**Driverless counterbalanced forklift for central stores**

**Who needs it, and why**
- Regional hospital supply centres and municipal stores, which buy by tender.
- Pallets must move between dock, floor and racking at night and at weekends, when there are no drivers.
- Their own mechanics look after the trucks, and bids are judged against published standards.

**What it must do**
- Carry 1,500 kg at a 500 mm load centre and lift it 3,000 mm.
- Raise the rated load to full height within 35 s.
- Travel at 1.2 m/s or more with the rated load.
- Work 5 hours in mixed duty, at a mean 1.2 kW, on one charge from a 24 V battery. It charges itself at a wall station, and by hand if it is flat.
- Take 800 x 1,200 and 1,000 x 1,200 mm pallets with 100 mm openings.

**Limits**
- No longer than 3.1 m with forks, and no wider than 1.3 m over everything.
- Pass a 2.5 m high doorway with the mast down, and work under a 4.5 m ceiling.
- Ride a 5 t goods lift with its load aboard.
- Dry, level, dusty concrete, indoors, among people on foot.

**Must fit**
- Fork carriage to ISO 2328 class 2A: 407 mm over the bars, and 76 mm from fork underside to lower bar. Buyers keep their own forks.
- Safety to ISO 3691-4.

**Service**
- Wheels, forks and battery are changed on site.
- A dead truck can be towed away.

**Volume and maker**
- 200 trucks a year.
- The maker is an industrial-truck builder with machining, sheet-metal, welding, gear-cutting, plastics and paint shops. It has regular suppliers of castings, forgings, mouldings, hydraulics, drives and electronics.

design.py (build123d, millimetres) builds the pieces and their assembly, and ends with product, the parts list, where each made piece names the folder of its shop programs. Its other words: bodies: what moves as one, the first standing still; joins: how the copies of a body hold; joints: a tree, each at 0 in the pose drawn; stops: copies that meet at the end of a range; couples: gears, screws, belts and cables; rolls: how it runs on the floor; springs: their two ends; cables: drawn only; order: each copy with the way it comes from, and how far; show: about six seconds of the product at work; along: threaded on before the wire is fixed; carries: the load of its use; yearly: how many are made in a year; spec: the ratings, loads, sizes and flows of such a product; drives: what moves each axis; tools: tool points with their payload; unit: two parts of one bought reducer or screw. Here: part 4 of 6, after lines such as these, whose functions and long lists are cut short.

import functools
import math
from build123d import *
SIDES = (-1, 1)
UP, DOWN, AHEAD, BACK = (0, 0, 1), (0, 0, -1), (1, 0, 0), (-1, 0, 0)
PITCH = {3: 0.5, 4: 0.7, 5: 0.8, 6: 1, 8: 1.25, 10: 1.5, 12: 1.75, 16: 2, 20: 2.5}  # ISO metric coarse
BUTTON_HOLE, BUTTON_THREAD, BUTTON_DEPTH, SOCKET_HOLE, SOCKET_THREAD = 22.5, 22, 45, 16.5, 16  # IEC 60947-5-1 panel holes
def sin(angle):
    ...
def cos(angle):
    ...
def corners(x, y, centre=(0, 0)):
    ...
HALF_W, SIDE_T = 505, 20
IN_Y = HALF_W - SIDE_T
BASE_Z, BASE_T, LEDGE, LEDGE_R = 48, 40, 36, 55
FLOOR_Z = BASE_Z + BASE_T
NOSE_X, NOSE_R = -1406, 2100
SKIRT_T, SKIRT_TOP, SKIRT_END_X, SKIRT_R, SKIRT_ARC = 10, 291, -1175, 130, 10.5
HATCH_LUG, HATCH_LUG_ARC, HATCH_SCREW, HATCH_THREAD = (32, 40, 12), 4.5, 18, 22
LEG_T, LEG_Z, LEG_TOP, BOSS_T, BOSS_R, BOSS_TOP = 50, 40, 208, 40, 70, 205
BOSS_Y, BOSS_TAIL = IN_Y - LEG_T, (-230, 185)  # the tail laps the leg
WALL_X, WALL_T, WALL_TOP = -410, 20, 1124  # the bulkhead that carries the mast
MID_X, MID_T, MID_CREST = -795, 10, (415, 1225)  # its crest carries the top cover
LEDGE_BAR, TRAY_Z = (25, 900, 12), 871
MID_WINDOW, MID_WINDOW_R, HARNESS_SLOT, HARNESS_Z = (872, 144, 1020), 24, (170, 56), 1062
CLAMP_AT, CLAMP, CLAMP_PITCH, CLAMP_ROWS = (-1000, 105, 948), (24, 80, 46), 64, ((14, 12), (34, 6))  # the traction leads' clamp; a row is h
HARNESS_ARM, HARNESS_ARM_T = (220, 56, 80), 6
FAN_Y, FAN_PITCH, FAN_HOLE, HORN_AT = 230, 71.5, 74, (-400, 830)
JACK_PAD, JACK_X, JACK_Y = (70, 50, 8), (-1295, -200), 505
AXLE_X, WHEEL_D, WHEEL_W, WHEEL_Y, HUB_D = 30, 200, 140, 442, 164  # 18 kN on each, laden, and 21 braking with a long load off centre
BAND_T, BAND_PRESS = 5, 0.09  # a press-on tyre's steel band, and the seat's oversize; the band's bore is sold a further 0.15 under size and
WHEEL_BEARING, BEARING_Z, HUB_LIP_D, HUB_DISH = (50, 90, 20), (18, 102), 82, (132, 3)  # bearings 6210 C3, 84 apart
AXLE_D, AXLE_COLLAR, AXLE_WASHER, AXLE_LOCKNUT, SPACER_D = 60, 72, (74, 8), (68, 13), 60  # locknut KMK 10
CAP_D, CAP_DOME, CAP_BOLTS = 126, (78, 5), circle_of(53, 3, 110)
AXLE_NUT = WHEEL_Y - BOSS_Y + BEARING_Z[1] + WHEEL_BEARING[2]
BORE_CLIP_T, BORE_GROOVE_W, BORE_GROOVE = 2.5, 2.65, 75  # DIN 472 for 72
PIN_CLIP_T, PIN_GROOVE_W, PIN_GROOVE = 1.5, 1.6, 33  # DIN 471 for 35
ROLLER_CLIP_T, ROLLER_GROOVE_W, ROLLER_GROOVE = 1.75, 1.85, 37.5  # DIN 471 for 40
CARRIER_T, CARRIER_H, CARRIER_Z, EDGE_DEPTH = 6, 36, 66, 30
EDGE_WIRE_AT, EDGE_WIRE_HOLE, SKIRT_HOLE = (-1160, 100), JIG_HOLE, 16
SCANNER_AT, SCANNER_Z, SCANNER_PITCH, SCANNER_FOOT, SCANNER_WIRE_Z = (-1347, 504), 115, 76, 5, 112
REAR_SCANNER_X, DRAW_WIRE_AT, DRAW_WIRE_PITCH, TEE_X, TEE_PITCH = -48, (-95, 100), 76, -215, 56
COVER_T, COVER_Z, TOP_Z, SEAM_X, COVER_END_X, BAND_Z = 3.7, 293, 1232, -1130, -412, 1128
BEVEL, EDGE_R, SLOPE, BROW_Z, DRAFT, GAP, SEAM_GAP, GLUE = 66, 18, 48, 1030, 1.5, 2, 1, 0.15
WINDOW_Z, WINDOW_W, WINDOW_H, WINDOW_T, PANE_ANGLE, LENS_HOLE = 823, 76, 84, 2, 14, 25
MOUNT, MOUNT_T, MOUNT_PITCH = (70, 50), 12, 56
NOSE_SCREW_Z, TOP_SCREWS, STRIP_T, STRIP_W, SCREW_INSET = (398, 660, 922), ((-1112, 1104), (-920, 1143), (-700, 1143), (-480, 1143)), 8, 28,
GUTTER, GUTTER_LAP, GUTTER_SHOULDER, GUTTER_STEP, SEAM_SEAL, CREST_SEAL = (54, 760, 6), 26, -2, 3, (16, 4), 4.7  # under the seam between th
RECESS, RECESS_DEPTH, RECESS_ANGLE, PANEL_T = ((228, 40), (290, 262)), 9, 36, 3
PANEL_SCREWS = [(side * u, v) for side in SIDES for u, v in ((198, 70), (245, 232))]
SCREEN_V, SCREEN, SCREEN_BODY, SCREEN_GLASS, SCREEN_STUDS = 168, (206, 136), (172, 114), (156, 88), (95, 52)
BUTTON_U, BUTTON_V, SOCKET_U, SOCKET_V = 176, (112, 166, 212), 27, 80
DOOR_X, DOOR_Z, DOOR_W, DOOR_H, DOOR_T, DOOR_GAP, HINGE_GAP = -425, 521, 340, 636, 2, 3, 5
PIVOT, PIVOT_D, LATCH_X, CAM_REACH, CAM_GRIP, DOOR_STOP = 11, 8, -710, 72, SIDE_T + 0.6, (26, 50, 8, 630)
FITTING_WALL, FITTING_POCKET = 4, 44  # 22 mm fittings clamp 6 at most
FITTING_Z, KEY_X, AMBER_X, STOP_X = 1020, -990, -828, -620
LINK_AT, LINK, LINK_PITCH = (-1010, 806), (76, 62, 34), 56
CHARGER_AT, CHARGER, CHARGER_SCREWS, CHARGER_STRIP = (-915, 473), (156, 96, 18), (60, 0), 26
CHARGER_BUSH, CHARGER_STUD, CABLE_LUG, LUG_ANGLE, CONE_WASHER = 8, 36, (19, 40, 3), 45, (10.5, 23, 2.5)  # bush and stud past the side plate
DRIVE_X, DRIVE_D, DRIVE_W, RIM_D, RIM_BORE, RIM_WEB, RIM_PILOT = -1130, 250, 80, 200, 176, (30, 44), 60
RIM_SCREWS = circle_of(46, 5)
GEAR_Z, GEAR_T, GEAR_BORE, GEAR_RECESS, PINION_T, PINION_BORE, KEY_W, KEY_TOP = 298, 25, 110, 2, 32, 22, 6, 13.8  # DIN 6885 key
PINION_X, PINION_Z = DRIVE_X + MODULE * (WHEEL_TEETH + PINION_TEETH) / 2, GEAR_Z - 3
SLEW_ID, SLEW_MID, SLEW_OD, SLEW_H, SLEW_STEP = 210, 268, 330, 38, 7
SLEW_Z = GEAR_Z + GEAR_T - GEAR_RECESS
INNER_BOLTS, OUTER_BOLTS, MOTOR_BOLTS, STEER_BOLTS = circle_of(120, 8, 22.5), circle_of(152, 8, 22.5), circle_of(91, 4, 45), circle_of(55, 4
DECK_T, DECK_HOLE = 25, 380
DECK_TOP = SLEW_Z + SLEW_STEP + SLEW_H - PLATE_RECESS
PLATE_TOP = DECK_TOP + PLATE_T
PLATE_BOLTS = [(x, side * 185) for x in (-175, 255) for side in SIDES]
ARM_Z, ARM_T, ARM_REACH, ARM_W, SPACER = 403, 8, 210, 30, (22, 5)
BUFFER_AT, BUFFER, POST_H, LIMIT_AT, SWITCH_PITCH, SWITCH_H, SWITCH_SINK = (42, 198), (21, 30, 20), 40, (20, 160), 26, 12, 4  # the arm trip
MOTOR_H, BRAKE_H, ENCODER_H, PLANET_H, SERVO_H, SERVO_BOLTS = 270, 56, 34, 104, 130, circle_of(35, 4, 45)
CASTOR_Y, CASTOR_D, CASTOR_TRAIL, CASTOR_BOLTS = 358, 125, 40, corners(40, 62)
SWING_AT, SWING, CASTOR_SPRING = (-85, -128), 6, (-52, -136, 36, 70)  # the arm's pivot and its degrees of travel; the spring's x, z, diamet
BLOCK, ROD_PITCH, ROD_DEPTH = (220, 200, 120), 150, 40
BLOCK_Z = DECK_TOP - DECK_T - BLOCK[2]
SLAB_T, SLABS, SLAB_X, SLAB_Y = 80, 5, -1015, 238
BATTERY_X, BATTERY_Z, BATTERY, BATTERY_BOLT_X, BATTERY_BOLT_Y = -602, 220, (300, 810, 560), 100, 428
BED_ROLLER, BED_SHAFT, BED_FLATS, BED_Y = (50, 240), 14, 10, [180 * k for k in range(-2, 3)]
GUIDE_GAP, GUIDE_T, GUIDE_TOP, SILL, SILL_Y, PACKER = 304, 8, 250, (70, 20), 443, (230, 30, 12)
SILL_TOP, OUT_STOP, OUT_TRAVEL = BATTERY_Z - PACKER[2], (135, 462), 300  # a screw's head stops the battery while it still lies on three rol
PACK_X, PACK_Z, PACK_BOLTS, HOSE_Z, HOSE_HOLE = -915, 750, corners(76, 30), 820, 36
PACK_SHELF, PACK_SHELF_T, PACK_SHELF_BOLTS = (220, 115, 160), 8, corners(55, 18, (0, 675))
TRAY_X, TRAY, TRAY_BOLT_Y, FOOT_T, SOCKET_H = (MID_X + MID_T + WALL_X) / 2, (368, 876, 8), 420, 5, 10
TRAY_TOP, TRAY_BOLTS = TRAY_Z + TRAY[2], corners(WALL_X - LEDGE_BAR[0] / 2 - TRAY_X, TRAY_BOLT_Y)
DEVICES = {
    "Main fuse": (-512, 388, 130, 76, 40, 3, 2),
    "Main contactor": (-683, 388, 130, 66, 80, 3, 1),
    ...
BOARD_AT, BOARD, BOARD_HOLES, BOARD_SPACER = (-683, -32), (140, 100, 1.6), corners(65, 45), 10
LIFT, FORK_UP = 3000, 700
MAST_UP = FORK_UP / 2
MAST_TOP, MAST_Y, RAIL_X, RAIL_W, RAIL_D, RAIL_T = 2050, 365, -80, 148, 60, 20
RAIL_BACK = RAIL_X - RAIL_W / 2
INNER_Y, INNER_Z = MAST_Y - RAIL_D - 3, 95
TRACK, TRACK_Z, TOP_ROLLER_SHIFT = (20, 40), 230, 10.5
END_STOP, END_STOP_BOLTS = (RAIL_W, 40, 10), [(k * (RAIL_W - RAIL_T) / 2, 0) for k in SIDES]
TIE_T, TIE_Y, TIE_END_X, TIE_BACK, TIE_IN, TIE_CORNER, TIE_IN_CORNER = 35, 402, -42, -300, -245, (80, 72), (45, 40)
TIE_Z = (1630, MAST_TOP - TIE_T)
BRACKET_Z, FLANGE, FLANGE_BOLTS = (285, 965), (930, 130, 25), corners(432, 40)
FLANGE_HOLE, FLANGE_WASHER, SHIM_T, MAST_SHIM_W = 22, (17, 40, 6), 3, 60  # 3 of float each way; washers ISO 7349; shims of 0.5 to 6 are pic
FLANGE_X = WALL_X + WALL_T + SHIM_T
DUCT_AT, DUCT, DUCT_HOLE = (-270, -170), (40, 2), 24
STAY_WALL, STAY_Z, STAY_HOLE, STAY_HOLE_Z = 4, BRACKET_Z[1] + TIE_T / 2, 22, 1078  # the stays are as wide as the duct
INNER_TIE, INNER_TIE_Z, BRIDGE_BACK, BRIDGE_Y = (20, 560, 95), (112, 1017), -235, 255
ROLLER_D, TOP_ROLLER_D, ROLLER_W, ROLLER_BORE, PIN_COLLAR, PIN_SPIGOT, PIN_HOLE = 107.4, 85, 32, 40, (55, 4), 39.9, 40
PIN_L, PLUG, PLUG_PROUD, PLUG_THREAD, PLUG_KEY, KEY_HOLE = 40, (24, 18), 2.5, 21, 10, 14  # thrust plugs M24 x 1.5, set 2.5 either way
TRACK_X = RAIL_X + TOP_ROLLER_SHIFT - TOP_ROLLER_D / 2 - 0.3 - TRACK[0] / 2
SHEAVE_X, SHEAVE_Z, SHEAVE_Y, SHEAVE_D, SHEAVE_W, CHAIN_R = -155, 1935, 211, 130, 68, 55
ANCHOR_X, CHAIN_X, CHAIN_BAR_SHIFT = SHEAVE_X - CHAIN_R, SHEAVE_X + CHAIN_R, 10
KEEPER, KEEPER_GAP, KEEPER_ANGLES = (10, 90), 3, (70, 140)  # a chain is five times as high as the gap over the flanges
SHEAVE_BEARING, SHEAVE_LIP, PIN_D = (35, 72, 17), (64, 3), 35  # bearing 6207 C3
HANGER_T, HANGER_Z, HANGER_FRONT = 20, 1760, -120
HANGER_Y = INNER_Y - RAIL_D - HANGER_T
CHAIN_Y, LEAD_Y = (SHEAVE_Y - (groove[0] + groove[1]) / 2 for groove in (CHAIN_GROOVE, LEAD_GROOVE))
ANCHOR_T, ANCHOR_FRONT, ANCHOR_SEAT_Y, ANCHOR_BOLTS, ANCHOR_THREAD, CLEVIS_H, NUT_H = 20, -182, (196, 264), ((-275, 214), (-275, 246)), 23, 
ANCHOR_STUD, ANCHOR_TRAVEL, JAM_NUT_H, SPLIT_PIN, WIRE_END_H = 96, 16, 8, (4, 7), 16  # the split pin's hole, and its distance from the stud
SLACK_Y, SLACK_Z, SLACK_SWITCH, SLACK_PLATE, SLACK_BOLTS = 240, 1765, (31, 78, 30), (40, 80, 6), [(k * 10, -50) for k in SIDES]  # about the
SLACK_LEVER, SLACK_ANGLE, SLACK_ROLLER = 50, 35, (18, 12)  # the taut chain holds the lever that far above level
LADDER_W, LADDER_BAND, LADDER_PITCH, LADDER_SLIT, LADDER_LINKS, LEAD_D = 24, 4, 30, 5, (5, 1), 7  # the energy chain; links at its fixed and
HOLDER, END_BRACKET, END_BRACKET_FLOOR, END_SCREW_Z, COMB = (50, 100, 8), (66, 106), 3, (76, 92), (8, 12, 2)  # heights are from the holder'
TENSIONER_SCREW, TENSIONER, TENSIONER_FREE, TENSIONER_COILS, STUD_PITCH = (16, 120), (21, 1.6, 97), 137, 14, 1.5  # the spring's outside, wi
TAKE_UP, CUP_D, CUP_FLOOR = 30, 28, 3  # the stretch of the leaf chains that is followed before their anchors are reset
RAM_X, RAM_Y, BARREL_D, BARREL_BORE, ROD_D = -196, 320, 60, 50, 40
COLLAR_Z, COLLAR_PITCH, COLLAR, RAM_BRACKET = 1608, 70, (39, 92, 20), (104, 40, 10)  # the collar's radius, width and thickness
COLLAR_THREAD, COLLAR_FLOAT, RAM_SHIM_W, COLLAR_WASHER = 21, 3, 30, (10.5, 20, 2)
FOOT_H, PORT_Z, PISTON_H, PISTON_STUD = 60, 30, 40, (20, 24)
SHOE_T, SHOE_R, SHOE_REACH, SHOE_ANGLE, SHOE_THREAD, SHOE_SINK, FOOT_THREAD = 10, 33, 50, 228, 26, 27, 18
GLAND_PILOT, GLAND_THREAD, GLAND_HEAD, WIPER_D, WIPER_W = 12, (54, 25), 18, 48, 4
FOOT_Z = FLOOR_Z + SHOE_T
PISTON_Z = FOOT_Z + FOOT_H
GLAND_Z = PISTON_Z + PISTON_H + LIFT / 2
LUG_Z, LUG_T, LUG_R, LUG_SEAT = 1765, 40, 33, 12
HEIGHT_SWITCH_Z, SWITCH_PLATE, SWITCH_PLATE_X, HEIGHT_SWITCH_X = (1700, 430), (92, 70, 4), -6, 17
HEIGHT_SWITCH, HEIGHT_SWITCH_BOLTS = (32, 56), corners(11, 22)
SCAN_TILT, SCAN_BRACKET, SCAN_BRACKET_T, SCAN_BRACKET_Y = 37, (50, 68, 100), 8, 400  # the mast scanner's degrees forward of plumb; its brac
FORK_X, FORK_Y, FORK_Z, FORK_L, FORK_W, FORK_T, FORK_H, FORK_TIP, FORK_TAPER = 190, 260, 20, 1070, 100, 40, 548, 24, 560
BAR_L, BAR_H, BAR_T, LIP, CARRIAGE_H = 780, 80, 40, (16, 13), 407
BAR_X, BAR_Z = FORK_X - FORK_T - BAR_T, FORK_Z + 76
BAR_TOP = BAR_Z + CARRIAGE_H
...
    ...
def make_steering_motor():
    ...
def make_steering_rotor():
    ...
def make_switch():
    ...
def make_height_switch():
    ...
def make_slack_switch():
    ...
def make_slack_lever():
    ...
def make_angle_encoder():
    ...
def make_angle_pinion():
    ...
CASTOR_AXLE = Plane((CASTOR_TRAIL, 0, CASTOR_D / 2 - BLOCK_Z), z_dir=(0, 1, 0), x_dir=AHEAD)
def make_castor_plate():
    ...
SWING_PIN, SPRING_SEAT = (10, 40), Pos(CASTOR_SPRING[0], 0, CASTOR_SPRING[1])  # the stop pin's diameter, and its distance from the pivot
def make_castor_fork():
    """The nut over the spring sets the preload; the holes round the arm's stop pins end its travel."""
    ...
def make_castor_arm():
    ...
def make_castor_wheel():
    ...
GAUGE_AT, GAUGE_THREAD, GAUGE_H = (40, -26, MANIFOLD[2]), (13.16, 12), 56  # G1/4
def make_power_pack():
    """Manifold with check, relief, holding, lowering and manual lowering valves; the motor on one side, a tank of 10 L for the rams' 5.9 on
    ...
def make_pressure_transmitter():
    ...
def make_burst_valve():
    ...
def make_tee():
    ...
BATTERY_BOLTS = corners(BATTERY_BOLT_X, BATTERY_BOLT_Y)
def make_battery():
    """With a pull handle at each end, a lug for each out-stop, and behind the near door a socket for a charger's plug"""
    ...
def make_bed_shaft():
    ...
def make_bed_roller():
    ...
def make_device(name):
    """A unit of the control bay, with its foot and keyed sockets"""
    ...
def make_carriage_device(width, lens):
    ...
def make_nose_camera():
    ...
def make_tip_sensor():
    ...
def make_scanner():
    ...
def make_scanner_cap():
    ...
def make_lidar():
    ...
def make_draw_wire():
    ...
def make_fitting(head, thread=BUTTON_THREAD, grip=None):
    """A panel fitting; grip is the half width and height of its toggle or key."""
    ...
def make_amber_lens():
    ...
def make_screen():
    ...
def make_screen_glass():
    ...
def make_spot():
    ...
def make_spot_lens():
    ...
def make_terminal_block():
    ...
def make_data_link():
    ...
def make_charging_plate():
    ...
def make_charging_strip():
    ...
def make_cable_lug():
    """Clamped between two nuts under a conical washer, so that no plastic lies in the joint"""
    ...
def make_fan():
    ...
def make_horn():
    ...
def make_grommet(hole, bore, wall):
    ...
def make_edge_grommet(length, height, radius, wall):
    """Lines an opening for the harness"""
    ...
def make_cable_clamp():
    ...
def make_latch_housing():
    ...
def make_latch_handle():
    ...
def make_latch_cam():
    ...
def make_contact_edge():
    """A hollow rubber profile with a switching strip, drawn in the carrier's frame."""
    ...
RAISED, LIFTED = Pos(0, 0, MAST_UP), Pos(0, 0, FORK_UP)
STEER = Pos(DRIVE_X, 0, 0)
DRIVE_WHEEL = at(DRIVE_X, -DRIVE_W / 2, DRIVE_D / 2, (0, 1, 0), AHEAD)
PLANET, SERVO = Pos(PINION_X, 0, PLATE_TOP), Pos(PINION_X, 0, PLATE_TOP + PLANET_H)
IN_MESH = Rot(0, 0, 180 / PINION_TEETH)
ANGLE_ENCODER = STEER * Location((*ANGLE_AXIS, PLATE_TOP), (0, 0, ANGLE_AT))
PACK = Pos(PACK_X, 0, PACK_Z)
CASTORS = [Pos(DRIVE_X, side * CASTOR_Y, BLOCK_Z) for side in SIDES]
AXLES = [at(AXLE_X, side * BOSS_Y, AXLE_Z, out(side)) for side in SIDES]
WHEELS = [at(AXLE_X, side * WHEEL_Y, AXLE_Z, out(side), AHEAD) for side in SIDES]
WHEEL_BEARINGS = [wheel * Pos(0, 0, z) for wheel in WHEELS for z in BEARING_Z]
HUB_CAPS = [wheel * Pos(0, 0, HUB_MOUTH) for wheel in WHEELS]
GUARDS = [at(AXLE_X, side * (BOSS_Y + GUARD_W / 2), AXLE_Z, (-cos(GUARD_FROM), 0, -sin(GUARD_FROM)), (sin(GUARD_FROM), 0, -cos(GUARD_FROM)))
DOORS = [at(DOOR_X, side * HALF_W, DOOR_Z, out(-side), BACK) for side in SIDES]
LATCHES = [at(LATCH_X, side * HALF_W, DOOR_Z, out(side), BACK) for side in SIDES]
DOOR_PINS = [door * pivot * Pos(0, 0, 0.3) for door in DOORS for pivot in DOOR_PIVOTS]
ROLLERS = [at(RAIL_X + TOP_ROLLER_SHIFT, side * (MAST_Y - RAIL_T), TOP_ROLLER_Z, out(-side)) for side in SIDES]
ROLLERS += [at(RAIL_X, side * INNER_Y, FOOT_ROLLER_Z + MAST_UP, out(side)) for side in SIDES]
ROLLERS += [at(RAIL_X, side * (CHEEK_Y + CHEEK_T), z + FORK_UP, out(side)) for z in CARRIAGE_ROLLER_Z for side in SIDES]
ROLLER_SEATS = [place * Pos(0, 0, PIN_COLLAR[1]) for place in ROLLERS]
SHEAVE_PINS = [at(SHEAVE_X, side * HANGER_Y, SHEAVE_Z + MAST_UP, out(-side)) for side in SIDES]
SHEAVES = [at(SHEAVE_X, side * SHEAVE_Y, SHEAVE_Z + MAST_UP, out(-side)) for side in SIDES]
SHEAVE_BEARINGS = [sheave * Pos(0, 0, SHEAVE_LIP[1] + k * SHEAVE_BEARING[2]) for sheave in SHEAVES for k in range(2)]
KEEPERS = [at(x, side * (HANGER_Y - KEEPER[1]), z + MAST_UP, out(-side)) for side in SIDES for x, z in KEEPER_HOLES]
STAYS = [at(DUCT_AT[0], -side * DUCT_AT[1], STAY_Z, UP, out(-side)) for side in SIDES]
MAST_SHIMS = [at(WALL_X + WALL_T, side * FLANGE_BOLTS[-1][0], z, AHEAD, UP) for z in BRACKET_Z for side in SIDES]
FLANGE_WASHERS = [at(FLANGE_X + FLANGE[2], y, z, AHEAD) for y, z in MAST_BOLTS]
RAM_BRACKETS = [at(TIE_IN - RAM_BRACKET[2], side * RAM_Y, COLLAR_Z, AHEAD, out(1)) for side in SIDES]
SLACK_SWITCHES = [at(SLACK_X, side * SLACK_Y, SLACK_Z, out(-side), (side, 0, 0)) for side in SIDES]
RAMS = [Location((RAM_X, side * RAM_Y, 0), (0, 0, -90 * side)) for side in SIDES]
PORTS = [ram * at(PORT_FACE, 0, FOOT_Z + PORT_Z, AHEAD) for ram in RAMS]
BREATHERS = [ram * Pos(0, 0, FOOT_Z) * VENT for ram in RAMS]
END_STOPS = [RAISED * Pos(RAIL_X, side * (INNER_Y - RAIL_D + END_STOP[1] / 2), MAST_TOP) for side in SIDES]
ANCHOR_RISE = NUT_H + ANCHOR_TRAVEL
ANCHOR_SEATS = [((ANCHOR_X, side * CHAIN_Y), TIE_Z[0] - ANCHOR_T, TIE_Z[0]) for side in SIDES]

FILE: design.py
ANCHOR_SEATS += [((CHAIN_X, side * CHAIN_Y), CHAIN_BAR_Z + FORK_UP, CHAIN_BAR_Z + CHAIN_BAR[1] + FORK_UP) for side in SIDES]
ANCHORS = [Pos(*p, top + ANCHOR_RISE) for p, _, top in ANCHOR_SEATS]
LADDERS = [at(x, math.copysign(LEAD_Y, y), top, UP, (x - SHEAVE_X, 0, 0)) for (x, y), _, top in ANCHOR_SEATS]
TENSIONERS = [place * Pos(0, 0, -ANCHOR_T - TENSIONER[2]) for place in LADDERS[:2]]
FORKS = [LIFTED * at(FORK_X, side * FORK_Y + FORK_W / 2, FORK_Z, (0, -1, 0), AHEAD) for side in SIDES]
FORK_LOCKS = [LIFTED * Location((REST_X + LOCK_X, side * FORK_Y, BAR_TOP + HOOK[2]), (0, 0, 90 + 90 * side)) for side in SIDES]
TIP_SENSORS = [fork * at(FORK_L - TIP_POCKET[0] / 2, TIP_Z, TIP_POCKET[2], DOWN, AHEAD) for fork in FORKS]
CARRIAGE_SEATS = {name: LIFTED * across(BAR_X, z) for name, z in CARRIAGE_DEVICES.items()}
LIMIT_SWITCHES = [Pos(DRIVE_X + LIMIT_AT[0], side * LIMIT_AT[1], PLATE_TOP) for side in SIDES]
HEIGHT_SWITCHES = [at(HEIGHT_SWITCH_X, side * MAST_Y, z, out(-side), AHEAD) for side, z in zip(SIDES, HEIGHT_SWITCH_Z)]
FANS = [at(WALL_X, side * FAN_Y, HARNESS_Z, BACK, (0, 1, 0)) for side in SIDES]
HORN = at(MID_X, *HORN_AT, BACK, (0, 1, 0))
SCANNER_BRACKET = at(RAIL_X + RAIL_W / 2, SCAN_BRACKET_Y, MAST_TOP, UP, BACK)
MAST_SCANNER = SCANNER_BRACKET * SCAN_SEAT
BED = [at(BATTERY_X, y, BED_Z, AHEAD, UP) for y in BED_Y]
SILLS = [Location((BATTERY_X, side * SILL_Y, SILL_TOP), (0, 0, 90 - 90 * side)) for side in SIDES]
GUTTER_PLACE = Plane((SEAM_X, 0, TOP_Z), x_dir=(cos(DRAFT), 0, sin(DRAFT)), z_dir=(-sin(DRAFT), 0, cos(DRAFT))).offset(-COVER_T - GLUE).location
WINDOW = face_plane(NOSE_X + WINDOW_T, WINDOW_Z).location
CAMERA_MOUNT = across(NOSE_X + WINDOW_T + COVER_T + GLUE, WINDOW_Z)
NOSE_CAMERA = CAMERA_MOUNT * Pos(0, 0, MOUNT_T)
SPOT = Pos(SPOT_X, 0, HEAD_Z)
DATA_LINK, CHARGING_PLATE = (at(x, -HALF_W, z, out(-1), AHEAD) for x, z in (LINK_AT, CHARGER_AT))
SCREEN_PLACE = PANEL_FACE * Pos(0, SCREEN_V, 0)
COLLAR_T = 1.5
PANEL_HOLES = [PANEL_FACE * Pos(side * BUTTON_U, v, 0) for side in SIDES for v in BUTTON_V]
SIDE_HOLES = [at(x, side * HALF_W, FITTING_Z, out(side), UP) for x, side in ((STOP_X, -1), (STOP_X, 1), (AMBER_X, -1), (AMBER_X, 1), (KEY_X, -1))]
SELECTORS, START_BUTTON, MODE_KEY, AMBER_LAMPS, MAIN_KEY = PANEL_HOLES[:3], PANEL_HOLES[4], PANEL_HOLES[5], SIDE_HOLES[2:4], SIDE_HOLES[4]
STOP_COLLARS = [*SIDE_HOLES[:2], PANEL_HOLES[3]]
STOP_BUTTONS = [place * Pos(0, 0, COLLAR_T) for place in STOP_COLLARS]
SOCKETS = [PANEL_FACE * Pos(side * SOCKET_U, SOCKET_V, 0) for side in SIDES]


def behind(places, thickness):
    """The far side of a wall, facing away from it."""
    return [place * Pos(0, 0, -thickness) * Rot(180, 0, 0) for place in places]


def on(place, points, height):
    return [place * Pos(x, y, height) for x, y in points]


def under(z, points):
    return [at(x, y, z, DOWN) for x, y in points]


COLLAR_WASHERS = [place for bracket in RAM_BRACKETS for place in behind(on(bracket, COLLAR_BOLTS, 0), 0)]
STRIP_STUDS = behind(on(CHARGING_PLATE, [(0, k * CHARGER_STRIP) for k in SIDES], 0), SIDE_T + CHARGER_BUSH)
CABLE_LUGS = [stud * Location((0, 0, HEXAGON[10][1]), (0, 0, -LUG_ANGLE)) for stud in STRIP_STUDS]
CONE_WASHERS = [lug * Pos(0, 0, CABLE_LUG[2]) for lug in CABLE_LUGS]
# name: standard, size, length, places
SCREWS = {
    "Castor screw": ("ISO4762", 10, 25, [place for castor in CASTORS for place in behind(on(castor, CASTOR_BOLTS, 0), 10)]),
    "Axle screw, thread lock": ("ISO4017", 16, 35, behind(AXLES, BOSS_T + AXLE_WASHER[1])),
    "Carrier screw": ("ISO10642", 6, 20, [place * Pos(0, 0, CARRIER_T) for place in CARRIER_BOLTS]),
    "Hub cap screw": ("ISO7380", 6, 12, [place for cap in HUB_CAPS for place in on(cap, CAP_BOLTS, CAP_T)]),
    "Rim screw, thread lock": ("ISO4762", 12, 30, behind(on(DRIVE_WHEEL, RIM_SCREWS, RIM_WEB[0]), 0)),
    "Inner ring screw": ("ISO4762", 10, 80, on(STEER, [p for p in INNER_BOLTS if p not in ARM_BOLTS], SLEW_Z + SLEW_H)),
    "Arm screw": ("ISO4762", 10, 130, on(STEER, ARM_BOLTS, ARM_Z + ARM_T)),
    "Outer ring screw": ("ISO4762", 10, 40, on(STEER, OUTER_BOLTS, PLATE_TOP)),
    "Motor screw": ("ISO4762", 8, 30, on(STEER, MOTOR_BOLTS, SLEW_Z + 15)),
    "Planetary screw": ("ISO4762", 8, 30, on(PLANET, STEER_BOLTS, 12)),
    "Servo screw": ("ISO4762", 5, 20, on(SERVO, SERVO_BOLTS, 8)),
    "Pinion screw, thread lock": ("ISO4762", 8, 20, under(PINION_Z - 3, [(PINION_X, 0)])),
    "Limit switch screw": ("ISO4762", 4, 16, on(STEER, LIMIT_BOLTS, PLATE_TOP + SWITCH_H - SWITCH_SINK)),
    "Angle encoder screw": ("ISO4762", 6, 20, on(STEER, ANGLE_BOLTS, PLATE_TOP + 8)),
    "Stop post screw": ("ISO4762", 10, 60, on(STEER, BUFFERS, PLATE_TOP + POST_H)),
    "Drive plate screw": ("ISO4017", 12, 45, on(STEER, PLATE_BOLTS, PLATE_TOP)),
    "Pump bracket screw, thread lock": ("ISO4762", 8, 16, [at(MID_X - PACK_SHELF_T, y, z, BACK) for y, z in PACK_SHELF_BOLTS]),
    "Power pack screw, thread lock": ("ISO4762", 8, 20, on(PACK, PACK_BOLTS, 12)),
    "Harness arm screw": ("ISO4762", 8, 16, [at(MID_X - HARNESS_ARM_T, y, z, BACK) for y, z in HARNESS_ARM_BOLTS]),
    "Cable clamp screw": ("ISO4762", 6, 55, on(Pos(*CLAMP_AT), CLAMP_BOLTS, CLAMP[2])),
    "Battery screw, thread lock": ("ISO4762", 8, 35, on(Pos(BATTERY_X, 0, BATTERY_Z), BATTERY_BOLTS, 8)),
    "Out-stop screw": ("ISO4762", 10, 20, [sill * Pos(*SILL_BOLTS[2], 0) for sill in SILLS]),
    "Tray screw": ("ISO4762", 6, 20, on(Pos(TRAY_X, 0, 0), TRAY_BOLTS, TRAY_TOP)),
    "Device screw": ("ISO4762", 5, 12, on(Location(), DEVICE_BOLTS, TRAY_TOP + FOOT_T)),
    "Board screw": ("ISO4762", 3, 8, on(Location(), BOARD_POSTS, TRAY_TOP + BOARD_SPACER + BOARD[2])),
    "Fan screw": ("ISO4762", 4, 35, [at(WALL_X - 25, y, z, BACK) for y, z in FAN_BOLTS]),
    "Horn screw": ("ISO4762", 5, 12, [at(MID_X - 4, y, z, BACK) for y, z in HORN_BOLTS]),
    "Floor screw": ("ISO4762", 5, 20, on(Location(), FLOOR_BOLTS, FLOOR_Z + 8)),
    "Scanner screw": ("ISO4762", 5, 16, on(Location(), SCANNER_BOLTS, FLOOR_Z + SCANNER_FOOT)),
    "Mast scanner screw": ("ISO4762", 5, 12, on(MAST_SCANNER, SCAN_BOLTS, SCANNER_FOOT)),
    "Hatch screw": ("ISO4762", 10, 30, on(Location(), HATCH_BOLTS, FLOOR_Z + HATCH_LUG[2])),
    "Mast screw": ("ISO4762", 16, 55, [place * Pos(0, 0, FLANGE_WASHER[2]) for place in FLANGE_WASHERS]),
    "Anchor plate screw": ("ISO4017", 12, 40, under(TIE_Z[0] - ANCHOR_T, ANCHOR_PLATE_BOLTS)),
    "Collar screw, thread lock": ("ISO4017", 10, 30, [place * Pos(0, 0, COLLAR_WASHER[2]) for place in COLLAR_WASHERS]),
    "Slack switch screw": ("ISO4762", 4, 16, [place for switch in SLACK_SWITCHES for place in behind(on(switch, SLACK_BOLTS, 0), SLACK_PLATE[2])]),
    "End bracket screw": ("ISO10642", 3, 10, [ladder * place * Pos(0, 0, END_BRACKET_FLOOR) for ladder in LADDERS for place in HOLDER_THREADS]),
    "Holder screw, thread lock": ("ISO4017", 12, 35, behind(LADDERS[2:], CHAIN_BAR[1])),
    "Ram foot screw": ("ISO4762", 12, 30, on(Location(), SHOE_BOLTS, FOOT_Z)),
    "Ram shoe screw, thread lock": ("ISO10642", 12, 25, under(FLOOR_Z, [(RAM_X, side * RAM_Y) for side in SIDES])),
    "Carriage stop screw": ("ISO4017", 10, 25, [place for stop in END_STOPS for place in on(stop, END_STOP_BOLTS, END_STOP[2])]),
    "Ram head screw": ("ISO4017", 12, 50, [ram * Pos(0, 0, LUG_Z + LUG_T + MAST_UP) for ram in RAMS]),
    "Height switch screw": ("ISO4762", 4, 12, [place for switch in HEIGHT_SWITCHES for place in behind(on(switch, HEIGHT_SWITCH_BOLTS, 0), SWITCH_PLATE[2])]),
    "Backrest screw, thread lock": ("ISO4017", 12, 30, [at(x, side * (BAR_L / 2 + REST_T), z + FORK_UP, out(side)) for side in SIDES for x, z in REST_BOLTS]),
    "Carriage device screw": ("ISO4762", 5, 10, on(LIFTED * across(BAR_X), CARRIAGE_BOLTS, 4)),
    "Tip sensor screw": ("ISO4762", 3, 16, [place for sensor in TIP_SENSORS for place in on(sensor, [(k * 12, 0) for k in SIDES], 10)]),
    "Riser screw": ("ISO4762", 8, 60, on(Location(), RISER_BOLTS, HEAD_BASE)),
    "Lidar screw": ("ISO4762", 5, 12, under(HEAD_Z, [(LIDAR_X + x, y) for x, y in LIDAR_BOLTS])),
    "Terminal screw": ("ISO4762", 4, 8, on(Location(), TERMINAL_BOLTS, HEAD_BASE + 4)),
    "Lid screw": ("ISO7380", 5, 12, on(Location(), HEAD_POSTS, HEAD_TOP + HEAD_LID_T)),
    "Canopy screw, thread lock": ("ISO7380", 5, 10, [at(HEAD_BACK + CANOPY_T, y, z, AHEAD) for y, z in CANOPY_BOLTS]),
    "Data link screw": ("ISO4762", 5, 20, on(DATA_LINK, [(k * LINK_PITCH / 2, 0) for k in SIDES], 10)),
    "Charging plate screw": ("ISO7380", 6, 30, on(CHARGING_PLATE, [(k * CHARGER_SCREWS[0], 0) for k in SIDES], CHARGER[2])),
    "Cam screw, thread lock": ("ISO7380", 5, 10, behind(LATCHES, CAM_GRIP + 4)),
    "Camera screw": ("ISO4762", 4, 12, on(NOSE_CAMERA, CAMERA_BOLTS, 4)),
    "Panel screw": ("ISO7380", 5, 16, on(PANEL_FACE, PANEL_SCREWS, 0)),
    "Nose cover screw": ("ISO7380", 5, 12, NOSE_SCREWS),
    "Top cover screw": ("ISO7380", 5, 12, BAND_SCREWS),
}
PANEL_WASHER, PANEL_WASHERS = (5.3, 15, 1.2), behind(on(PANEL_FACE, PANEL_SCREWS, 0), PANEL_T + COVER_T)
SLAB_TOP = DECK_TOP + SLABS * SLAB_T
# name: catalogue name, size, across flats, height and collar if they aren't ISO 4032's, places
NUTS = {
    "Tie rod nut": ("ISO4032 M20", (20,), on(Location(), RODS, SLAB_TOP + 3)),
    "Anchor nut": ("ISO4032 M16", (16,), [Pos(*p, top) for p, _, top in ANCHOR_SEATS]),
    "Anchor lock nut": ("ISO4032 M16", (16,), [at(*p, low, DOWN) for p, low, _ in ANCHOR_SEATS]),
    "Anchor jam nut": ("ISO4035 M16", (16, HEXAGON[16][0], JAM_NUT_H), [at(*p, low - NUT_H, DOWN) for p, low, _ in ANCHOR_SEATS]),
    "Strip nut": ("ISO4032 M10", (10,), STRIP_STUDS),
    "Lug nut": ("ISO4032 M10", (10,), [place * Pos(0, 0, CONE_WASHER[2]) for place in CONE_WASHERS]),
    "Spot nut": ("ISO4032 M8", (8,), [Pos(SPOT_X, 0, HEAD_BASE)]),
    "Screen nut": ("ISO4032 M4", (4,), behind(on(SCREEN_PLACE, corners(*SCREEN_STUDS), 0), PANEL_T)),
    "Panel nut": ("ISO7040 M5", (5, *HEXAGON[5], 1.5), [place * Pos(0, 0, PANEL_WASHER[2]) for place in PANEL_WASHERS]),
    "Side fitting nut": ("panel nut M22x1.5", (BUTTON_THREAD, 27, 5), behind(SIDE_HOLES, FITTING_WALL)),
    "Panel fitting nut": ("panel nut M22x1.5", (BUTTON_THREAD, 27, 5), behind(PANEL_HOLES, PANEL_T)),
    "Green lamp nut": ("panel nut M22x1.5", (BUTTON_THREAD, 27, 5), behind(GREEN_LAMPS, HEAD_T)),
    "Latch nut": ("panel nut M22x1.5", (BUTTON_THREAD, 27, 5), behind(LATCHES, DOOR_T)),
    "Socket nut": ("panel nut M16x1.5", (SOCKET_THREAD, 19, 4), behind(SOCKETS, PANEL_T)),
}


def screws(name):
    *size, places = SCREWS[name]
    return [place * make_screw(*size) for place in places]


def nuts(name):
    _, size, places = NUTS[name]
    return [place * make_nut(*size) for place in places]


def device(name):
    return Pos(*DEVICES[name][:2], TRAY_TOP) * make_device(name)


BIG_ROLLER, SMALL_ROLLER = (ROLLER_BORE, ROLLER_D, ROLLER_W), (ROLLER_BORE, TOP_ROLLER_D, ROLLER_W)
CLIP_W = 3.9
PIN_CLIP, ROLLER_CLIP = (PIN_GROOVE, PIN_GROOVE + 2 * CLIP_W, PIN_CLIP_T), (ROLLER_GROOVE, ROLLER_GROOVE + 2 * CLIP_W, ROLLER_CLIP_T)

if __name__ == "__main__":
    assembly = Compound(children=[
        Pos(0, 0, BASE_Z) * make_base_plate(),  # Base plate-1
        upright(-1, IN_Y, SIDE_T) * make_near_side_plate(),  # Near side plate-1
        upright(1, IN_Y, SIDE_T) * make_far_side_plate(),  # Far side plate-1

        *[upright(side, BOSS_Y, LEG_T) * make_leg_plate() for side in SIDES],  # Leg plate
        *[upright(side, BOSS_Y - BOSS_T, BOSS_T) * make_axle_boss() for side in SIDES],  # Axle boss
        *[place * make_mudguard() for place in GUARDS],  # Mudguard
        SKIRTS[0] * make_near_nose_skirt(),  # Near nose skirt-1
        SKIRTS[1] * make_far_nose_skirt(),  # Far nose skirt-1
        HATCH_PLACE * make_nose_hatch(),  # Nose hatch-1
        *[place * make_hatch_lug() for place in HATCH_LUGS],  # Hatch lug
        *screws("Hatch screw"),  # Hatch screw
        *[Pos(x, side * JACK_Y, BASE_Z) * make_jacking_pad() for x in JACK_X for side in SIDES],  # Jacking pad
        *[place * make_eye_bolt() for place in TOW_EYES],  # Towing eye
        across(WALL_X) * make_mast_bulkhead(),  # Mast bulkhead-1
        across(MID_X) * make_middle_bulkhead(),  # Middle bulkhead-1
        Pos(0, 0, DECK_TOP - DECK_T) * make_deck(),  # Deck-1
        *[Pos(TRAY_X + x, 0, TRAY_Z) * make_tray_ledge() for x, _ in TRAY_BOLTS[::2]],  # Tray ledge
        *[across(BATTERY_X + side * (GUIDE_GAP + GUIDE_T) / 2 - GUIDE_T / 2) * make_battery_guide() for side in SIDES],  # Battery guide
        *[place * make_battery_sill() for place in SILLS],  # Battery sill
        *[upright(side, IN_Y - DOOR_STOP[2], DOOR_STOP[2], DOOR_STOP[3]) * Pos(MID_X + MID_T + 4, 0, 0) * make_door_stop() for side in SIDES],  # Door stop
        *[at(*flank(side).offset(-COVER_T - STRIP_T / 2).origin, Vector(flank(side).z_dir) * -side, flank(side).x_dir) * make_nose_strip() for side in SIDES],  # Nose strip
        *[at(*band(side).offset(-COVER_T - STRIP_T / 2).origin, Vector(band(side).z_dir) * -side, AHEAD) * make_top_strip() for side in SIDES],  # Top strip
        CARRIER_PLACE * make_bumper_carrier(),  # Bumper carrier-1
        *screws("Carrier screw"),  # Carrier screw
        CARRIER_PLACE * make_contact_edge(),  # Contact edge-1
        # counterweights and castors
        *[place * make_castor_block() for place in CASTORS],  # Castor block
        *[at(0, 0, DECK_TOP + (k + 0.5) * SLAB_T, (0, 0, side), AHEAD) * make_counterweight_slab() for k in range(SLABS) for side in SIDES],  # Counterweight slab
        *[Pos(x, y, BLOCK_Z + BLOCK[2] - ROD_DEPTH + 4 + ROD_LENGTH) * make_tie_rod() for x, y in RODS],  # Tie rod
        *[Pos(x, y, SLAB_TOP) * make_ring(21, 37, 3) for x, y in RODS],  # Tie rod washer
        *nuts("Tie rod nut"),  # Tie rod nut
        *[place * make_castor_plate() for place in CASTORS],  # Castor plate
        *[place * make_castor_fork() for place in CASTORS],  # Castor fork
        *[place * make_castor_arm() for place in CASTORS],  # Castor arm
        *[place * SPRING_SEAT * make_ring(CASTOR_SPRING[2] - 16, *CASTOR_SPRING[2:]) for place in CASTORS],  # Castor spring
        *[place * CASTOR_AXLE.location * make_castor_wheel() for place in CASTORS],  # Castor wheel
        *screws("Castor screw"),  # Castor screw
        # load wheels
        *[place * make_axle() for place in AXLES],  # Axle
        *[place * make_axle_washer() for place in behind(AXLES, BOSS_T)],  # Axle washer
        *screws("Axle screw, thread lock"),  # Axle screw, thread lock
        *[place * make_wheel_hub() for place in WHEELS],  # Wheel hub
        *[place * make_load_tyre() for place in WHEELS],  # Load tyre
        *[place * make_ring(HUB_D, HUB_D + 2 * BAND_T, WHEEL_W) for place in WHEELS],  # Load tyre band
        *[place * make_inner_ring(*WHEEL_BEARING) for place in WHEEL_BEARINGS],  # Wheel bearing inner
        *[place * make_outer_ring(*WHEEL_BEARING) for place in WHEEL_BEARINGS],  # Wheel bearing outer
        *[place * Pos(0, 0, HUB_LIP[0]) * make_wheel_spacer() for place in WHEELS],  # Wheel spacer
        *[place * Pos(0, 0, AXLE_NUT) * make_bearing_nut(AXLE_THREAD, *AXLE_LOCKNUT) for place in AXLES],  # Wheel locknut
        *[place * make_hub_cap() for place in HUB_CAPS],  # Hub cap
        *screws("Hub cap screw"),  # Hub cap screw
        # steered drive unit
        STEER * Pos(0, 0, DECK_TOP) * make_drive_plate(),  # Drive plate-1
        STEER * Pos(0, 0, SLEW_Z) * make_slewing_outer(),  # Slewing outer ring-1
        STEER * Pos(0, 0, SLEW_Z) * make_slewing_inner(),  # Slewing inner ring-1
        STEER * Pos(0, 0, GEAR_Z) * make_steering_gear(),  # Steering gear-1
        STEER * make_gearbox_case(),  # Gearbox case-1
        STEER * make_gearbox_input(),  # Gearbox input-1
        STEER * Pos(0, LAY_Y, 0) * make_gearbox_layshaft(),  # Gearbox layshaft-1
        STEER * OUTPUT_PLANE.location * make_gearbox_output(),  # Gearbox output-1
        DRIVE_WHEEL * make_drive_rim(),  # Drive rim-1
        DRIVE_WHEEL * make_drive_tyre(),  # Drive tyre-1
        DRIVE_WHEEL * make_ring(RIM_D, RIM_D + 2 * BAND_T, DRIVE_W),  # Drive tyre band-1
        STEER * Pos(0, 0, SLEW_Z) * make_traction_motor(),  # Traction motor-1
        STEER * Pos(0, 0, SLEW_Z) * make_traction_rotor(),  # Traction rotor-1
        STEER * Pos(0, 0, SLEW_Z) * make_traction_brake(),  # Traction brake-1
        STEER * Pos(0, 0, SLEW_Z) * make_traction_encoder(),  # Traction encoder-1
        *[place * make_arm_spacer() for place in on(STEER, ARM_BOLTS, SLEW_Z + SLEW_H)],  # Arm spacer
        STEER * Pos(0, 0, ARM_Z) * make_stop_arm(),  # Stop arm-1
        *[place * make_stop_post() for place in on(STEER, BUFFERS, PLATE_TOP)],  # Stop post
        *[place * make_ring(*BUFFER) for place in on(STEER, BUFFERS, ARM_Z + (ARM_T - BUFFER[2]) / 2)],  # Steering buffer
        *screws("Stop post screw"),  # Stop post screw
        *[place * make_switch() for place in LIMIT_SWITCHES],  # Steering limit switch
        PLANET * make_planetary_case(),  # Planetary case-1
        PLANET * IN_MESH * make_planetary_output(),  # Planetary output-1
        PLANET * make_planetary_input(),  # Planetary input-1
        Pos(PINION_X, 0, PINION_Z) * IN_MESH * make_steering_pinion(),  # Steering pinion-1
        Pos(PINION_X, 0, PINION_Z - 3) * make_ring(8.4, 32, 3),  # Pinion washer-1
        SERVO * make_steering_motor(),  # Steering motor-1
        SERVO * make_steering_rotor(),  # Steering rotor-1
        ANGLE_ENCODER * make_angle_encoder(),  # Angle encoder-1
        ANGLE_ENCODER * IN_MESH * make_angle_pinion(),  # Angle pinion-1
        *screws("Angle encoder screw"),  # Angle encoder screw
        *screws("Rim screw, thread lock"),  # Rim screw, thread lock
        *screws("Inner ring screw"),  # Inner ring screw
        *screws("Arm screw"),  # Arm screw
        *screws("Outer ring screw"),  # Outer ring screw
        *screws("Motor screw"),  # Motor screw
        *screws("Planetary screw"),  # Planetary screw
        *screws("Servo screw"),  # Servo screw
        *screws("Pinion screw, thread lock"),  # Pinion screw, thread lock
        *screws("Limit switch screw"),  # Limit switch screw
        *screws("Drive plate screw"),  # Drive plate screw
        # outer mast
        Pos(RAIL_X, -MAST_Y, FLOOR_Z) * make_near_outer_rail(),  # Near outer rail-1
        Location((RAIL_X, MAST_Y, FLOOR_Z), (0, 0, 180)) * make_far_outer_rail(),  # Far outer rail-1
        Pos(0, 0, TIE_Z[1]) * make_top_tie(),  # Top tie-1
        Pos(0, 0, TIE_Z[0]) * make_middle_tie(),  # Middle tie-1
        *[Pos(0, 0, z - TIE_T / 2) * make_mast_bracket() for z in BRACKET_Z],  # Mast bracket
        *[across(FLANGE_X, z) * make_mast_flange() for z in BRACKET_Z],  # Mast flange
        Pos(*DUCT_AT, TIE_Z[0] + TIE_T) * make_upper_duct(),  # Upper duct-1
        *[place * make_mast_stay() for place in STAYS],  # Mast stay
        STAYS[0] * STAY_PORT * Pos(0, 0, -STAY_WALL) * make_grommet(STAY_HOLE, 17, STAY_WALL),  # Stay grommet-1
        *[place * make_slack_switch_plate() for place in SLACK_SWITCHES],  # Slack switch plate
        *[place * make_slack_switch() for place in SLACK_SWITCHES],  # Slack chain switch
        *[place * Rot(0, 0, 90 - side * (90 - SLACK_ANGLE)) * make_slack_lever() for side, place in zip(SIDES, SLACK_SWITCHES)],  # Slack switch lever
        *screws("Slack switch screw"),  # Slack switch screw
        *[upright(side, MAST_Y, SWITCH_PLATE[2], z) * make_switch_plate() for side, z in zip(SIDES, HEIGHT_SWITCH_Z)],  # Switch plate
        *[place * make_height_switch() for place in HEIGHT_SWITCHES],  # Height switch
        *screws("Height switch screw"),  # Height switch screw
        SCANNER_BRACKET * make_scanner_bracket(),  # Scanner bracket-1
        *[at(0, 0, TIE_Z[0] - ANCHOR_T / 2, (0, 0, side), AHEAD) * make_anchor_plate() for side in SIDES],  # Anchor plate
        *screws("Anchor plate screw"),  # Anchor plate screw
        *[place * make_mast_shim() for place in MAST_SHIMS],  # Mast shim
        *[place * make_ring(*FLANGE_WASHER) for place in FLANGE_WASHERS],  # Mast washer
        *screws("Mast screw"),  # Mast screw
        # inner mast
        *[RAISED * Location((RAIL_X, side * INNER_Y, INNER_Z), (0, 0, 90 + side * 90)) * make_inner_rail() for side in SIDES],  # Inner rail
        *[RAISED * Pos(TRACK_X, side * (INNER_Y + TRACK[1] / 2), TRACK_Z) * make_track_bar() for side in SIDES],  # Track bar
        *[RAISED * Pos(RAIL_BACK - INNER_TIE[0] / 2, 0, z + INNER_TIE[2] / 2) * make_inner_tie() for z in INNER_TIE_Z],  # Inner tie
        *[place * make_carriage_stop() for place in END_STOPS],  # Carriage stop
        *screws("Carriage stop screw"),  # Carriage stop screw
        RAISED * Pos(0, 0, TIE_Z[1]) * make_bridge(),  # Bridge-1
        *[RAISED * upright(side, HANGER_Y, HANGER_T) * make_sheave_hanger() for side in SIDES],  # Sheave hanger
        *[RAISED * at(RAM_X, side * RAM_Y, LUG_Z, UP, out(-side)) * make_ram_lug() for side in SIDES],  # Ram lug
        *[place * make_roller_pin() for place in ROLLERS],  # Roller pin
        *[place * make_inner_ring(*SMALL_ROLLER) for place in ROLLER_SEATS[:2]],  # Top roller inner
        *[place * make_outer_ring(*SMALL_ROLLER) for place in ROLLER_SEATS[:2]],  # Top roller
        *[place * make_inner_ring(*BIG_ROLLER) for place in ROLLER_SEATS[2:]],  # Mast roller inner
        *[place * make_outer_ring(*BIG_ROLLER) for place in ROLLER_SEATS[2:]],  # Mast roller
        *[place * Pos(0, 0, ROLLER_CLIP_Z) * make_circlip(*ROLLER_CLIP) for place in ROLLERS],  # Roller circlip
        *[place * Pos(0, 0, PIN_L + PLUG_PROUD) * make_thrust_plug() for place in ROLLERS],  # Thrust plug
        *[place * make_sheave_pin() for place in SHEAVE_PINS],  # Sheave pin
        *[place * make_sheave() for place in SHEAVES],  # Sheave
        *[place * make_inner_ring(*SHEAVE_BEARING) for place in SHEAVE_BEARINGS],  # Sheave bearing inner
        *[place * make_outer_ring(*SHEAVE_BEARING) for place in SHEAVE_BEARINGS],  # Sheave bearing outer
        *[place * Pos(0, 0, SHEAVE_GROOVE_Z) * make_circlip(BORE_GROOVE - 2 * CLIP_W, BORE_GROOVE, BORE_CLIP_T) for place in SHEAVES],  # Sheave bore circlip
        *[place * Pos(0, 0, SHEAVE_CLIP_Z) * make_circlip(*PIN_CLIP) for place in SHEAVE_PINS],  # Sheave pin circlip
        *[place * make_shoulder_screw(*KEEPER) for place in KEEPERS],  # Chain keeper, thread lock
        *[place * make_chain_anchor() for place in ANCHORS],  # Chain anchor
        *nuts("Anchor nut"),  # Anchor nut
        *nuts("Anchor lock nut"),  # Anchor lock nut
        *nuts("Anchor jam nut"),  # Anchor jam nut
        *[place * PIN_HOLE_PLACE * make_split_pin() for place in ANCHORS],  # Anchor split pin
        *[place * make_energy_chain_holder() for place in LADDERS],  # Energy chain holder
        *[place * make_ladder(LADDER_LINKS[0]) for place in LADDERS[:2]],  # Energy chain fixed end
        *[place * make_ladder(LADDER_LINKS[1]) for place in LADDERS[2:]],  # Energy chain moving end
        *screws("End bracket screw"),  # End bracket screw
        *[place * make_cable_tie() for place in LADDERS],  # Cable tie
        *[place * make_tensioner_spring() for place in TENSIONERS],  # Tensioner spring
        *[place * make_tensioner_cup() for place in TENSIONERS],  # Tensioner cup
        *[place * make_shoulder_screw(*TENSIONER_SCREW) for place in behind(TENSIONERS, CUP_FLOOR)],  # Tensioner screw, thread lock
        *screws("Holder screw, thread lock"),  # Holder screw, thread lock
        at(*DRAW_WIRE_AT, CHAIN_BAR_Z + FORK_UP, DOWN) * make_wire_end(),  # Wire end-1
        # hydraulics
        *[Location((RAM_X, side * RAM_Y, FLOOR_Z), (0, 0, side * SHOE_ANGLE)) * make_ram_shoe() for side in SIDES],  # Ram shoe
        *screws("Ram shoe screw, thread lock"),  # Ram shoe screw, thread lock
        *[ram * Pos(0, 0, FOOT_Z) * make_ram_barrel() for ram in RAMS],  # Ram barrel
        *[place * make_breather() for place in BREATHERS],  # Ram breather
        *[ram * Pos(0, 0, GLAND_Z) * make_ram_gland() for ram in RAMS],  # Ram gland
        *[ram * Pos(0, 0, GLAND_Z + WIPER_Z) * make_ring(ROD_D - 1, WIPER_D, WIPER_W - 0.8) for ram in RAMS],  # Rod wiper
        *[RAISED * ram * Pos(0, 0, PISTON_Z + PISTON_H) * make_ram_rod() for ram in RAMS],  # Ram rod
        *[RAISED * ram * Pos(0, 0, PISTON_Z) * make_ram_piston() for ram in RAMS],  # Ram piston
        *[RAISED * ram * Pos(0, 0, PISTON_Z + SEAL_GROOVE[1]) * make_ring(SEAL_GROOVE[0] - 1, BARREL_BORE + 0.9, SEAL_GROOVE[2] - 2) for ram in RAMS],  # Piston seal
        *screws("Ram head screw"),  # Ram head screw
        *screws("Ram foot screw"),  # Ram foot screw
        *[place * make_ram_bracket() for place in RAM_BRACKETS],  # Ram bracket
        *[Pos(RAM_X, side * RAM_Y, COLLAR_Z) * make_ram_collar() for side in SIDES],  # Ram collar
        *[at(TIE_IN, side * RAM_Y, COLLAR_Z, AHEAD, out(side)) * make_ram_shim() for side in SIDES],  # Ram shim
        *[place * make_ring(*COLLAR_WASHER) for place in COLLAR_WASHERS],  # Collar washer
        *screws("Collar screw, thread lock"),  # Collar screw, thread lock
        *[place * make_burst_valve() for place in PORTS],  # Hose-burst valve
        Pos(TEE_X, 0, FLOOR_Z) * make_tee(),  # Hose tee-1
        PACK_SHELF_PLACE * make_pump_bracket(),  # Pump bracket-1
        PACK * make_power_pack(),  # Power pack-1
        PACK * Pos(*GAUGE_AT) * make_pressure_transmitter(),  # Pressure transmitter-1
        across(WALL_X, HOSE_Z) * make_grommet(HOSE_HOLE, 22, WALL_T),  # Hose grommet-1
        across(MID_X, HOSE_Z) * make_grommet(HOSE_HOLE, 22, MID_T),  # Pump hose grommet-1
        *screws("Pump bracket screw, thread lock"),  # Pump bracket screw, thread lock
        *screws("Power pack screw, thread lock"),  # Power pack screw, thread lock
        # carriage
        *[LIFTED * upright(side, CHEEK_Y, CHEEK_T) * make_carriage_plate() for side in SIDES],  # Carriage plate
        LIFTED * Pos(CHAIN_X + CHAIN_BAR_SHIFT, 0, CHAIN_BAR_Z) * make_chain_bar(),  # Chain bar-1
        *[LIFTED * at(REST_X, 0, z, (0, 0, way), out(way)) * make_carriage_bar() for z, way in ((BAR_Z + BAR_H, -1), (BAR_TOP - BAR_H, 1))],  # Carriage bar
        LIFTED * across(BAR_X - SENSOR_PLATE[1]) * make_sensor_plate(),  # Sensor plate-1
        CARRIAGE_SEATS["Fork camera"] * make_carriage_device(96, 22),  # Fork camera-1
        CARRIAGE_SEATS["Pallet switch"] * make_carriage_device(50, 16),  # Pallet switch-1
        CARRIAGE_SEATS["Carriage junction"] * make_carriage_device(96, 0),  # Carriage junction-1
        *screws("Carriage device screw"),  # Carriage device screw
        *[place * make_fork() for place in FORKS],  # Fork
        *[place * make_fork_lock() for place in FORK_LOCKS],  # Fork lock

        *[place * make_tip_sensor() for place in TIP_SENSORS],  # Fork tip sensor
        *screws("Tip sensor screw"),  # Tip sensor screw
        *[LIFTED * upright(side, BAR_L / 2, REST_T) * make_backrest_strap() for side in SIDES],  # Backrest strap
        LIFTED * at(REST_X + REST_W / 2, -BAR_L / 2 - REST_T, REST_JOINT, (0, 1, 0), UP) * make_backrest_hoop(),  # Backrest hoop-1
        LIFTED * Pos(REST_X + REST_W / 2, 0, REST_STEP[1]) * make_backrest_rail(),  # Backrest rail-1
        *[LIFTED * Pos(REST_X + REST_W / 2, y, REST_STEP[1] + REST_T) * make_backrest_slat() for y in SLAT_Y],  # Backrest slat
        *screws("Backrest screw, thread lock"),  # Backrest screw, thread lock
        # sensor head
        Pos(RISER_X, 0, MAST_TOP) * make_head_riser(),  # Head riser-1
        Pos(0, 0, HEAD_Z) * make_head_floor(),  # Head floor-1
        Pos(*DUCT_AT, HEAD_Z) * make_grommet(DUCT_HOLE, 19, HEAD_FLOOR_T),  # Head grommet-1
        Pos(SPOT_WIRE_X, 0, HEAD_Z) * make_grommet(SPOT_WIRE_HOLE, 5, HEAD_FLOOR_T),  # Spot grommet-1
        HEAD_WALL_PLACE * make_head_wall(),  # Head wall-1
        across(HEAD_BACK - HEAD_FLOOR_T) * make_head_back(),  # Head back-1
        Pos(0, 0, HEAD_TOP) * make_head_lid(),  # Head lid-1
        CANOPY_PLACE * make_canopy(),  # Canopy-1
        *[Pos(x, y, HEAD_BASE) * make_hex_spacer(5, 8, HEAD_H, 6) for x, y in HEAD_POSTS],  # Lid spacer
        Pos(LIDAR_X, 0, HEAD_BASE) * make_lidar(),  # Navigation lidar-1
        *[place * make_fitting("lamp") for place in GREEN_LAMPS],  # Green lamp
        SPOT * make_spot(),  # Blue spot-1
        SPOT * make_spot_lens(),  # Blue spot lens-1
        Pos(*TERMINAL_AT, HEAD_BASE) * make_terminal_block(),  # Head terminal block-1
        *nuts("Green lamp nut"),  # Green lamp nut
        *nuts("Spot nut"),  # Spot nut
        *screws("Riser screw"),  # Riser screw
        *screws("Lidar screw"),  # Lidar screw
        *screws("Terminal screw"),  # Terminal screw
        *screws("Lid screw"),  # Lid screw
        *screws("Canopy screw, thread lock"),  # Canopy screw, thread lock
        # battery and control bay
        *[place * make_bed_shaft() for place in BED],  # Battery roller shaft
        *[place * make_bed_roller() for place in BED],  # Battery roller
        *screws("Out-stop screw"),  # Out-stop screw
        *[Pos(BATTERY_X, side * BATTERY_BOLT_Y, SILL_TOP) * make_battery_packer() for side in SIDES],  # Battery packer
        Pos(BATTERY_X, 0, BATTERY_Z) * make_battery(),  # Battery-1
        *screws("Battery screw, thread lock"),  # Battery screw, thread lock
        Pos(TRAY_X, 0, TRAY_Z) * make_electrical_plate(),  # Electrical plate-1
        device("Main fuse"),  # Main fuse-1
        device("Main contactor"),  # Main contactor-1
        device("Second contactor"),  # Second contactor-1
        device("Charge contactor"),  # Charge contactor-1
        device("Traction controller"),  # Traction controller-1
        device("Pump controller"),  # Pump controller-1
        device("Steering drive"),  # Steering drive-1
        device("Converter"),  # Converter-1
        device("Safety controller"),  # Safety controller-1
        device("Computer"),  # Computer-1
        device("Network switch"),  # Network switch-1
        *[Pos(x, y, TRAY_TOP) * make_hex_spacer(3, 5.5, BOARD_SPACER, 6) for x, y in BOARD_POSTS],  # Board spacer
        Pos(*BOARD_AT, TRAY_TOP + BOARD_SPACER) * make_signal_board(),  # Signal board-1
        *[place * make_fan() for place in FANS],  # Fan
        HORN * make_horn(),  # Horn-1
        across(WALL_X, HARNESS_Z) * make_edge_grommet(*HARNESS_SLOT, HARNESS_SLOT[1] / 2, WALL_T),  # Harness grommet-1
        across(MID_X, MID_WINDOW[2]) * make_edge_grommet(*MID_WINDOW[:2], MID_WINDOW_R, MID_T),  # Window grommet-1
        HARNESS_ARM_PLACE * make_harness_arm(),  # Harness arm-1
        Pos(*CLAMP_AT) * make_cable_clamp(),  # Cable clamp-1
        *screws("Harness arm screw"),  # Harness arm screw
        *screws("Cable clamp screw"),  # Cable clamp screw
        *screws("Tray screw"),  # Tray screw
        *screws("Device screw"),  # Device screw
        *screws("Board screw"),  # Board screw
        *screws("Fan screw"),  # Fan screw
        *screws("Horn screw"),  # Horn screw
        # sensors and fittings on the chassis
        *[place * make_scanner() for place in [*SCANNERS, MAST_SCANNER]],  # Safety scanner
        at(EDGE_WIRE_AT[0], IN_Y, EDGE_WIRE_AT[1], out(1)) * make_grommet(EDGE_WIRE_HOLE, 5, SIDE_T),  # Edge lead grommet-1
        *[place * Pos(0, 0, -SKIRT_T) * make_grommet(SKIRT_HOLE, 7, SKIRT_T) for place in SCANNER_WIRES],  # Scanner grommet
        *[place * make_scanner_cap() for place in [*SCANNERS, MAST_SCANNER]],  # Scanner cap
        *screws("Scanner screw"),  # Scanner screw
        *screws("Mast scanner screw"),  # Mast scanner screw
        Pos(*DRAW_WIRE_AT, FLOOR_Z) * make_draw_wire(),  # Height encoder-1
        *screws("Floor screw"),  # Floor screw
        *[place * make_ring(BUTTON_HOLE, 60, COLLAR_T) for place in STOP_COLLARS],  # Stop collar
        *[place * make_fitting("stop") for place in STOP_BUTTONS],  # Stop button
        *[place * make_fitting("lamp base") for place in AMBER_LAMPS],  # Amber lamp
        *[place * make_amber_lens() for place in AMBER_LAMPS],  # Amber lens
        MAIN_KEY * make_fitting("key", grip=(16, 50)),  # Main key switch-1
        *nuts("Side fitting nut"),  # Side fitting nut
        DATA_LINK * make_data_link(),  # Charger data link-1
        *screws("Data link screw"),  # Data link screw
        CHARGING_PLATE * make_charging_plate(),  # Charging plate-1
        *[CHARGING_PLATE * Pos(0, k * CHARGER_STRIP, 0) * make_charging_strip() for k in SIDES],  # Charging strip
        *nuts("Strip nut"),  # Strip nut
        *[place * make_cable_lug() for place in CABLE_LUGS],  # Cable lug
        *[place * make_ring(*CONE_WASHER) for place in CONE_WASHERS],  # Conical washer
        *nuts("Lug nut"),  # Lug nut
        *screws("Charging plate screw"),  # Charging plate screw
        # doors
        *[place * make_door() for place in DOORS],  # Door
        *[place * make_shoulder_screw(*PIVOT_SCREW) for place in DOOR_PINS],  # Door pivot, thread lock
        *[place * make_latch_housing() for place in LATCHES],  # Latch housing
        *[place * Rot(0, 0, 90 - side * 90) * make_latch_handle() for side, place in zip(SIDES, LATCHES)],  # Latch handle
        *[place * Pos(0, 0, -CAM_GRIP - 4) * make_latch_cam() for place in LATCHES],  # Latch cam
        *nuts("Latch nut"),  # Latch nut
        *screws("Cam screw, thread lock"),  # Cam screw, thread lock
        # covers and panel
        NOSE_FRAME.location * make_nose_cover(),  # Nose cover-1
        TOP_FRAME.location * make_top_cover(),  # Top cover-1
        GUTTER_PLACE * make_seam_gutter(),  # Seam gutter-1
        GUTTER_PLACE * Pos(GUTTER[0] - GUTTER_LAP - SEAM_SEAL[0] / 2 - 2, 0, -GUTTER_STEP) * make_foam_strip(SEAM_SEAL[0], GUTTER[1], SEAM_SEAL[1]),  # Seam seal-1
        Pos(MID_X + MID_T / 2, 0, MID_CREST[1]) * make_foam_strip(MID_T, 2 * MID_CREST[0], CREST_SEAL),  # Crest strip-1
        WINDOW * make_camera_window(),  # Camera window-1
        CAMERA_MOUNT * make_camera_mount(),  # Camera mount-1
        NOSE_CAMERA * make_nose_camera(),  # Nose camera-1
        PANEL_SEAT.location * make_control_panel(),  # Control panel-1
        SCREEN_PLACE * make_screen(),  # Touch screen-1
        SCREEN_PLACE * make_screen_glass(),  # Screen glass-1
        *[place * Rot(0, 0, 60) * make_fitting("selector", grip=(15, 26)) for place in SELECTORS],  # Selector
        START_BUTTON * make_fitting("button"),  # Start button-1
        MODE_KEY * Rot(0, 0, 60) * make_fitting("selector", grip=(11, 36)),  # Mode key switch-1
        SOCKETS[0] * make_fitting("socket", SOCKET_THREAD),  # Service socket-1
        SOCKETS[1] * make_fitting("socket", SOCKET_THREAD),  # Pendant socket-1
        *nuts("Panel fitting nut"),  # Panel fitting nut
        *nuts("Socket nut"),  # Socket nut
        *nuts("Screen nut"),  # Screen nut
        *[place * make_ring(*PANEL_WASHER) for place in PANEL_WASHERS],  # Panel washer
        *nuts("Panel nut"),  # Panel nut
        *screws("Camera screw"),  # Camera screw
        *screws("Panel screw"),  # Panel screw
        *screws("Nose cover screw"),  # Nose cover screw
        *screws("Top cover screw"),  # Top cover screw
    ])


# ---------------------------------------------------------------- the product

BLACK, BLUE, ZINC = "#25272b paint", "#1583ee paint", "zinc steel"
S235, S355, ALLOY = "mild steel S235", "structural steel S355", "alloy steel 42CrMo4"


def thread(male, size, start, end, pitch=None, centre=(0, 0)):
    return {"male": male, "d": size, "pitch": pitch or PITCH[size], "from": [*centre, start], "to": [*centre, end]}
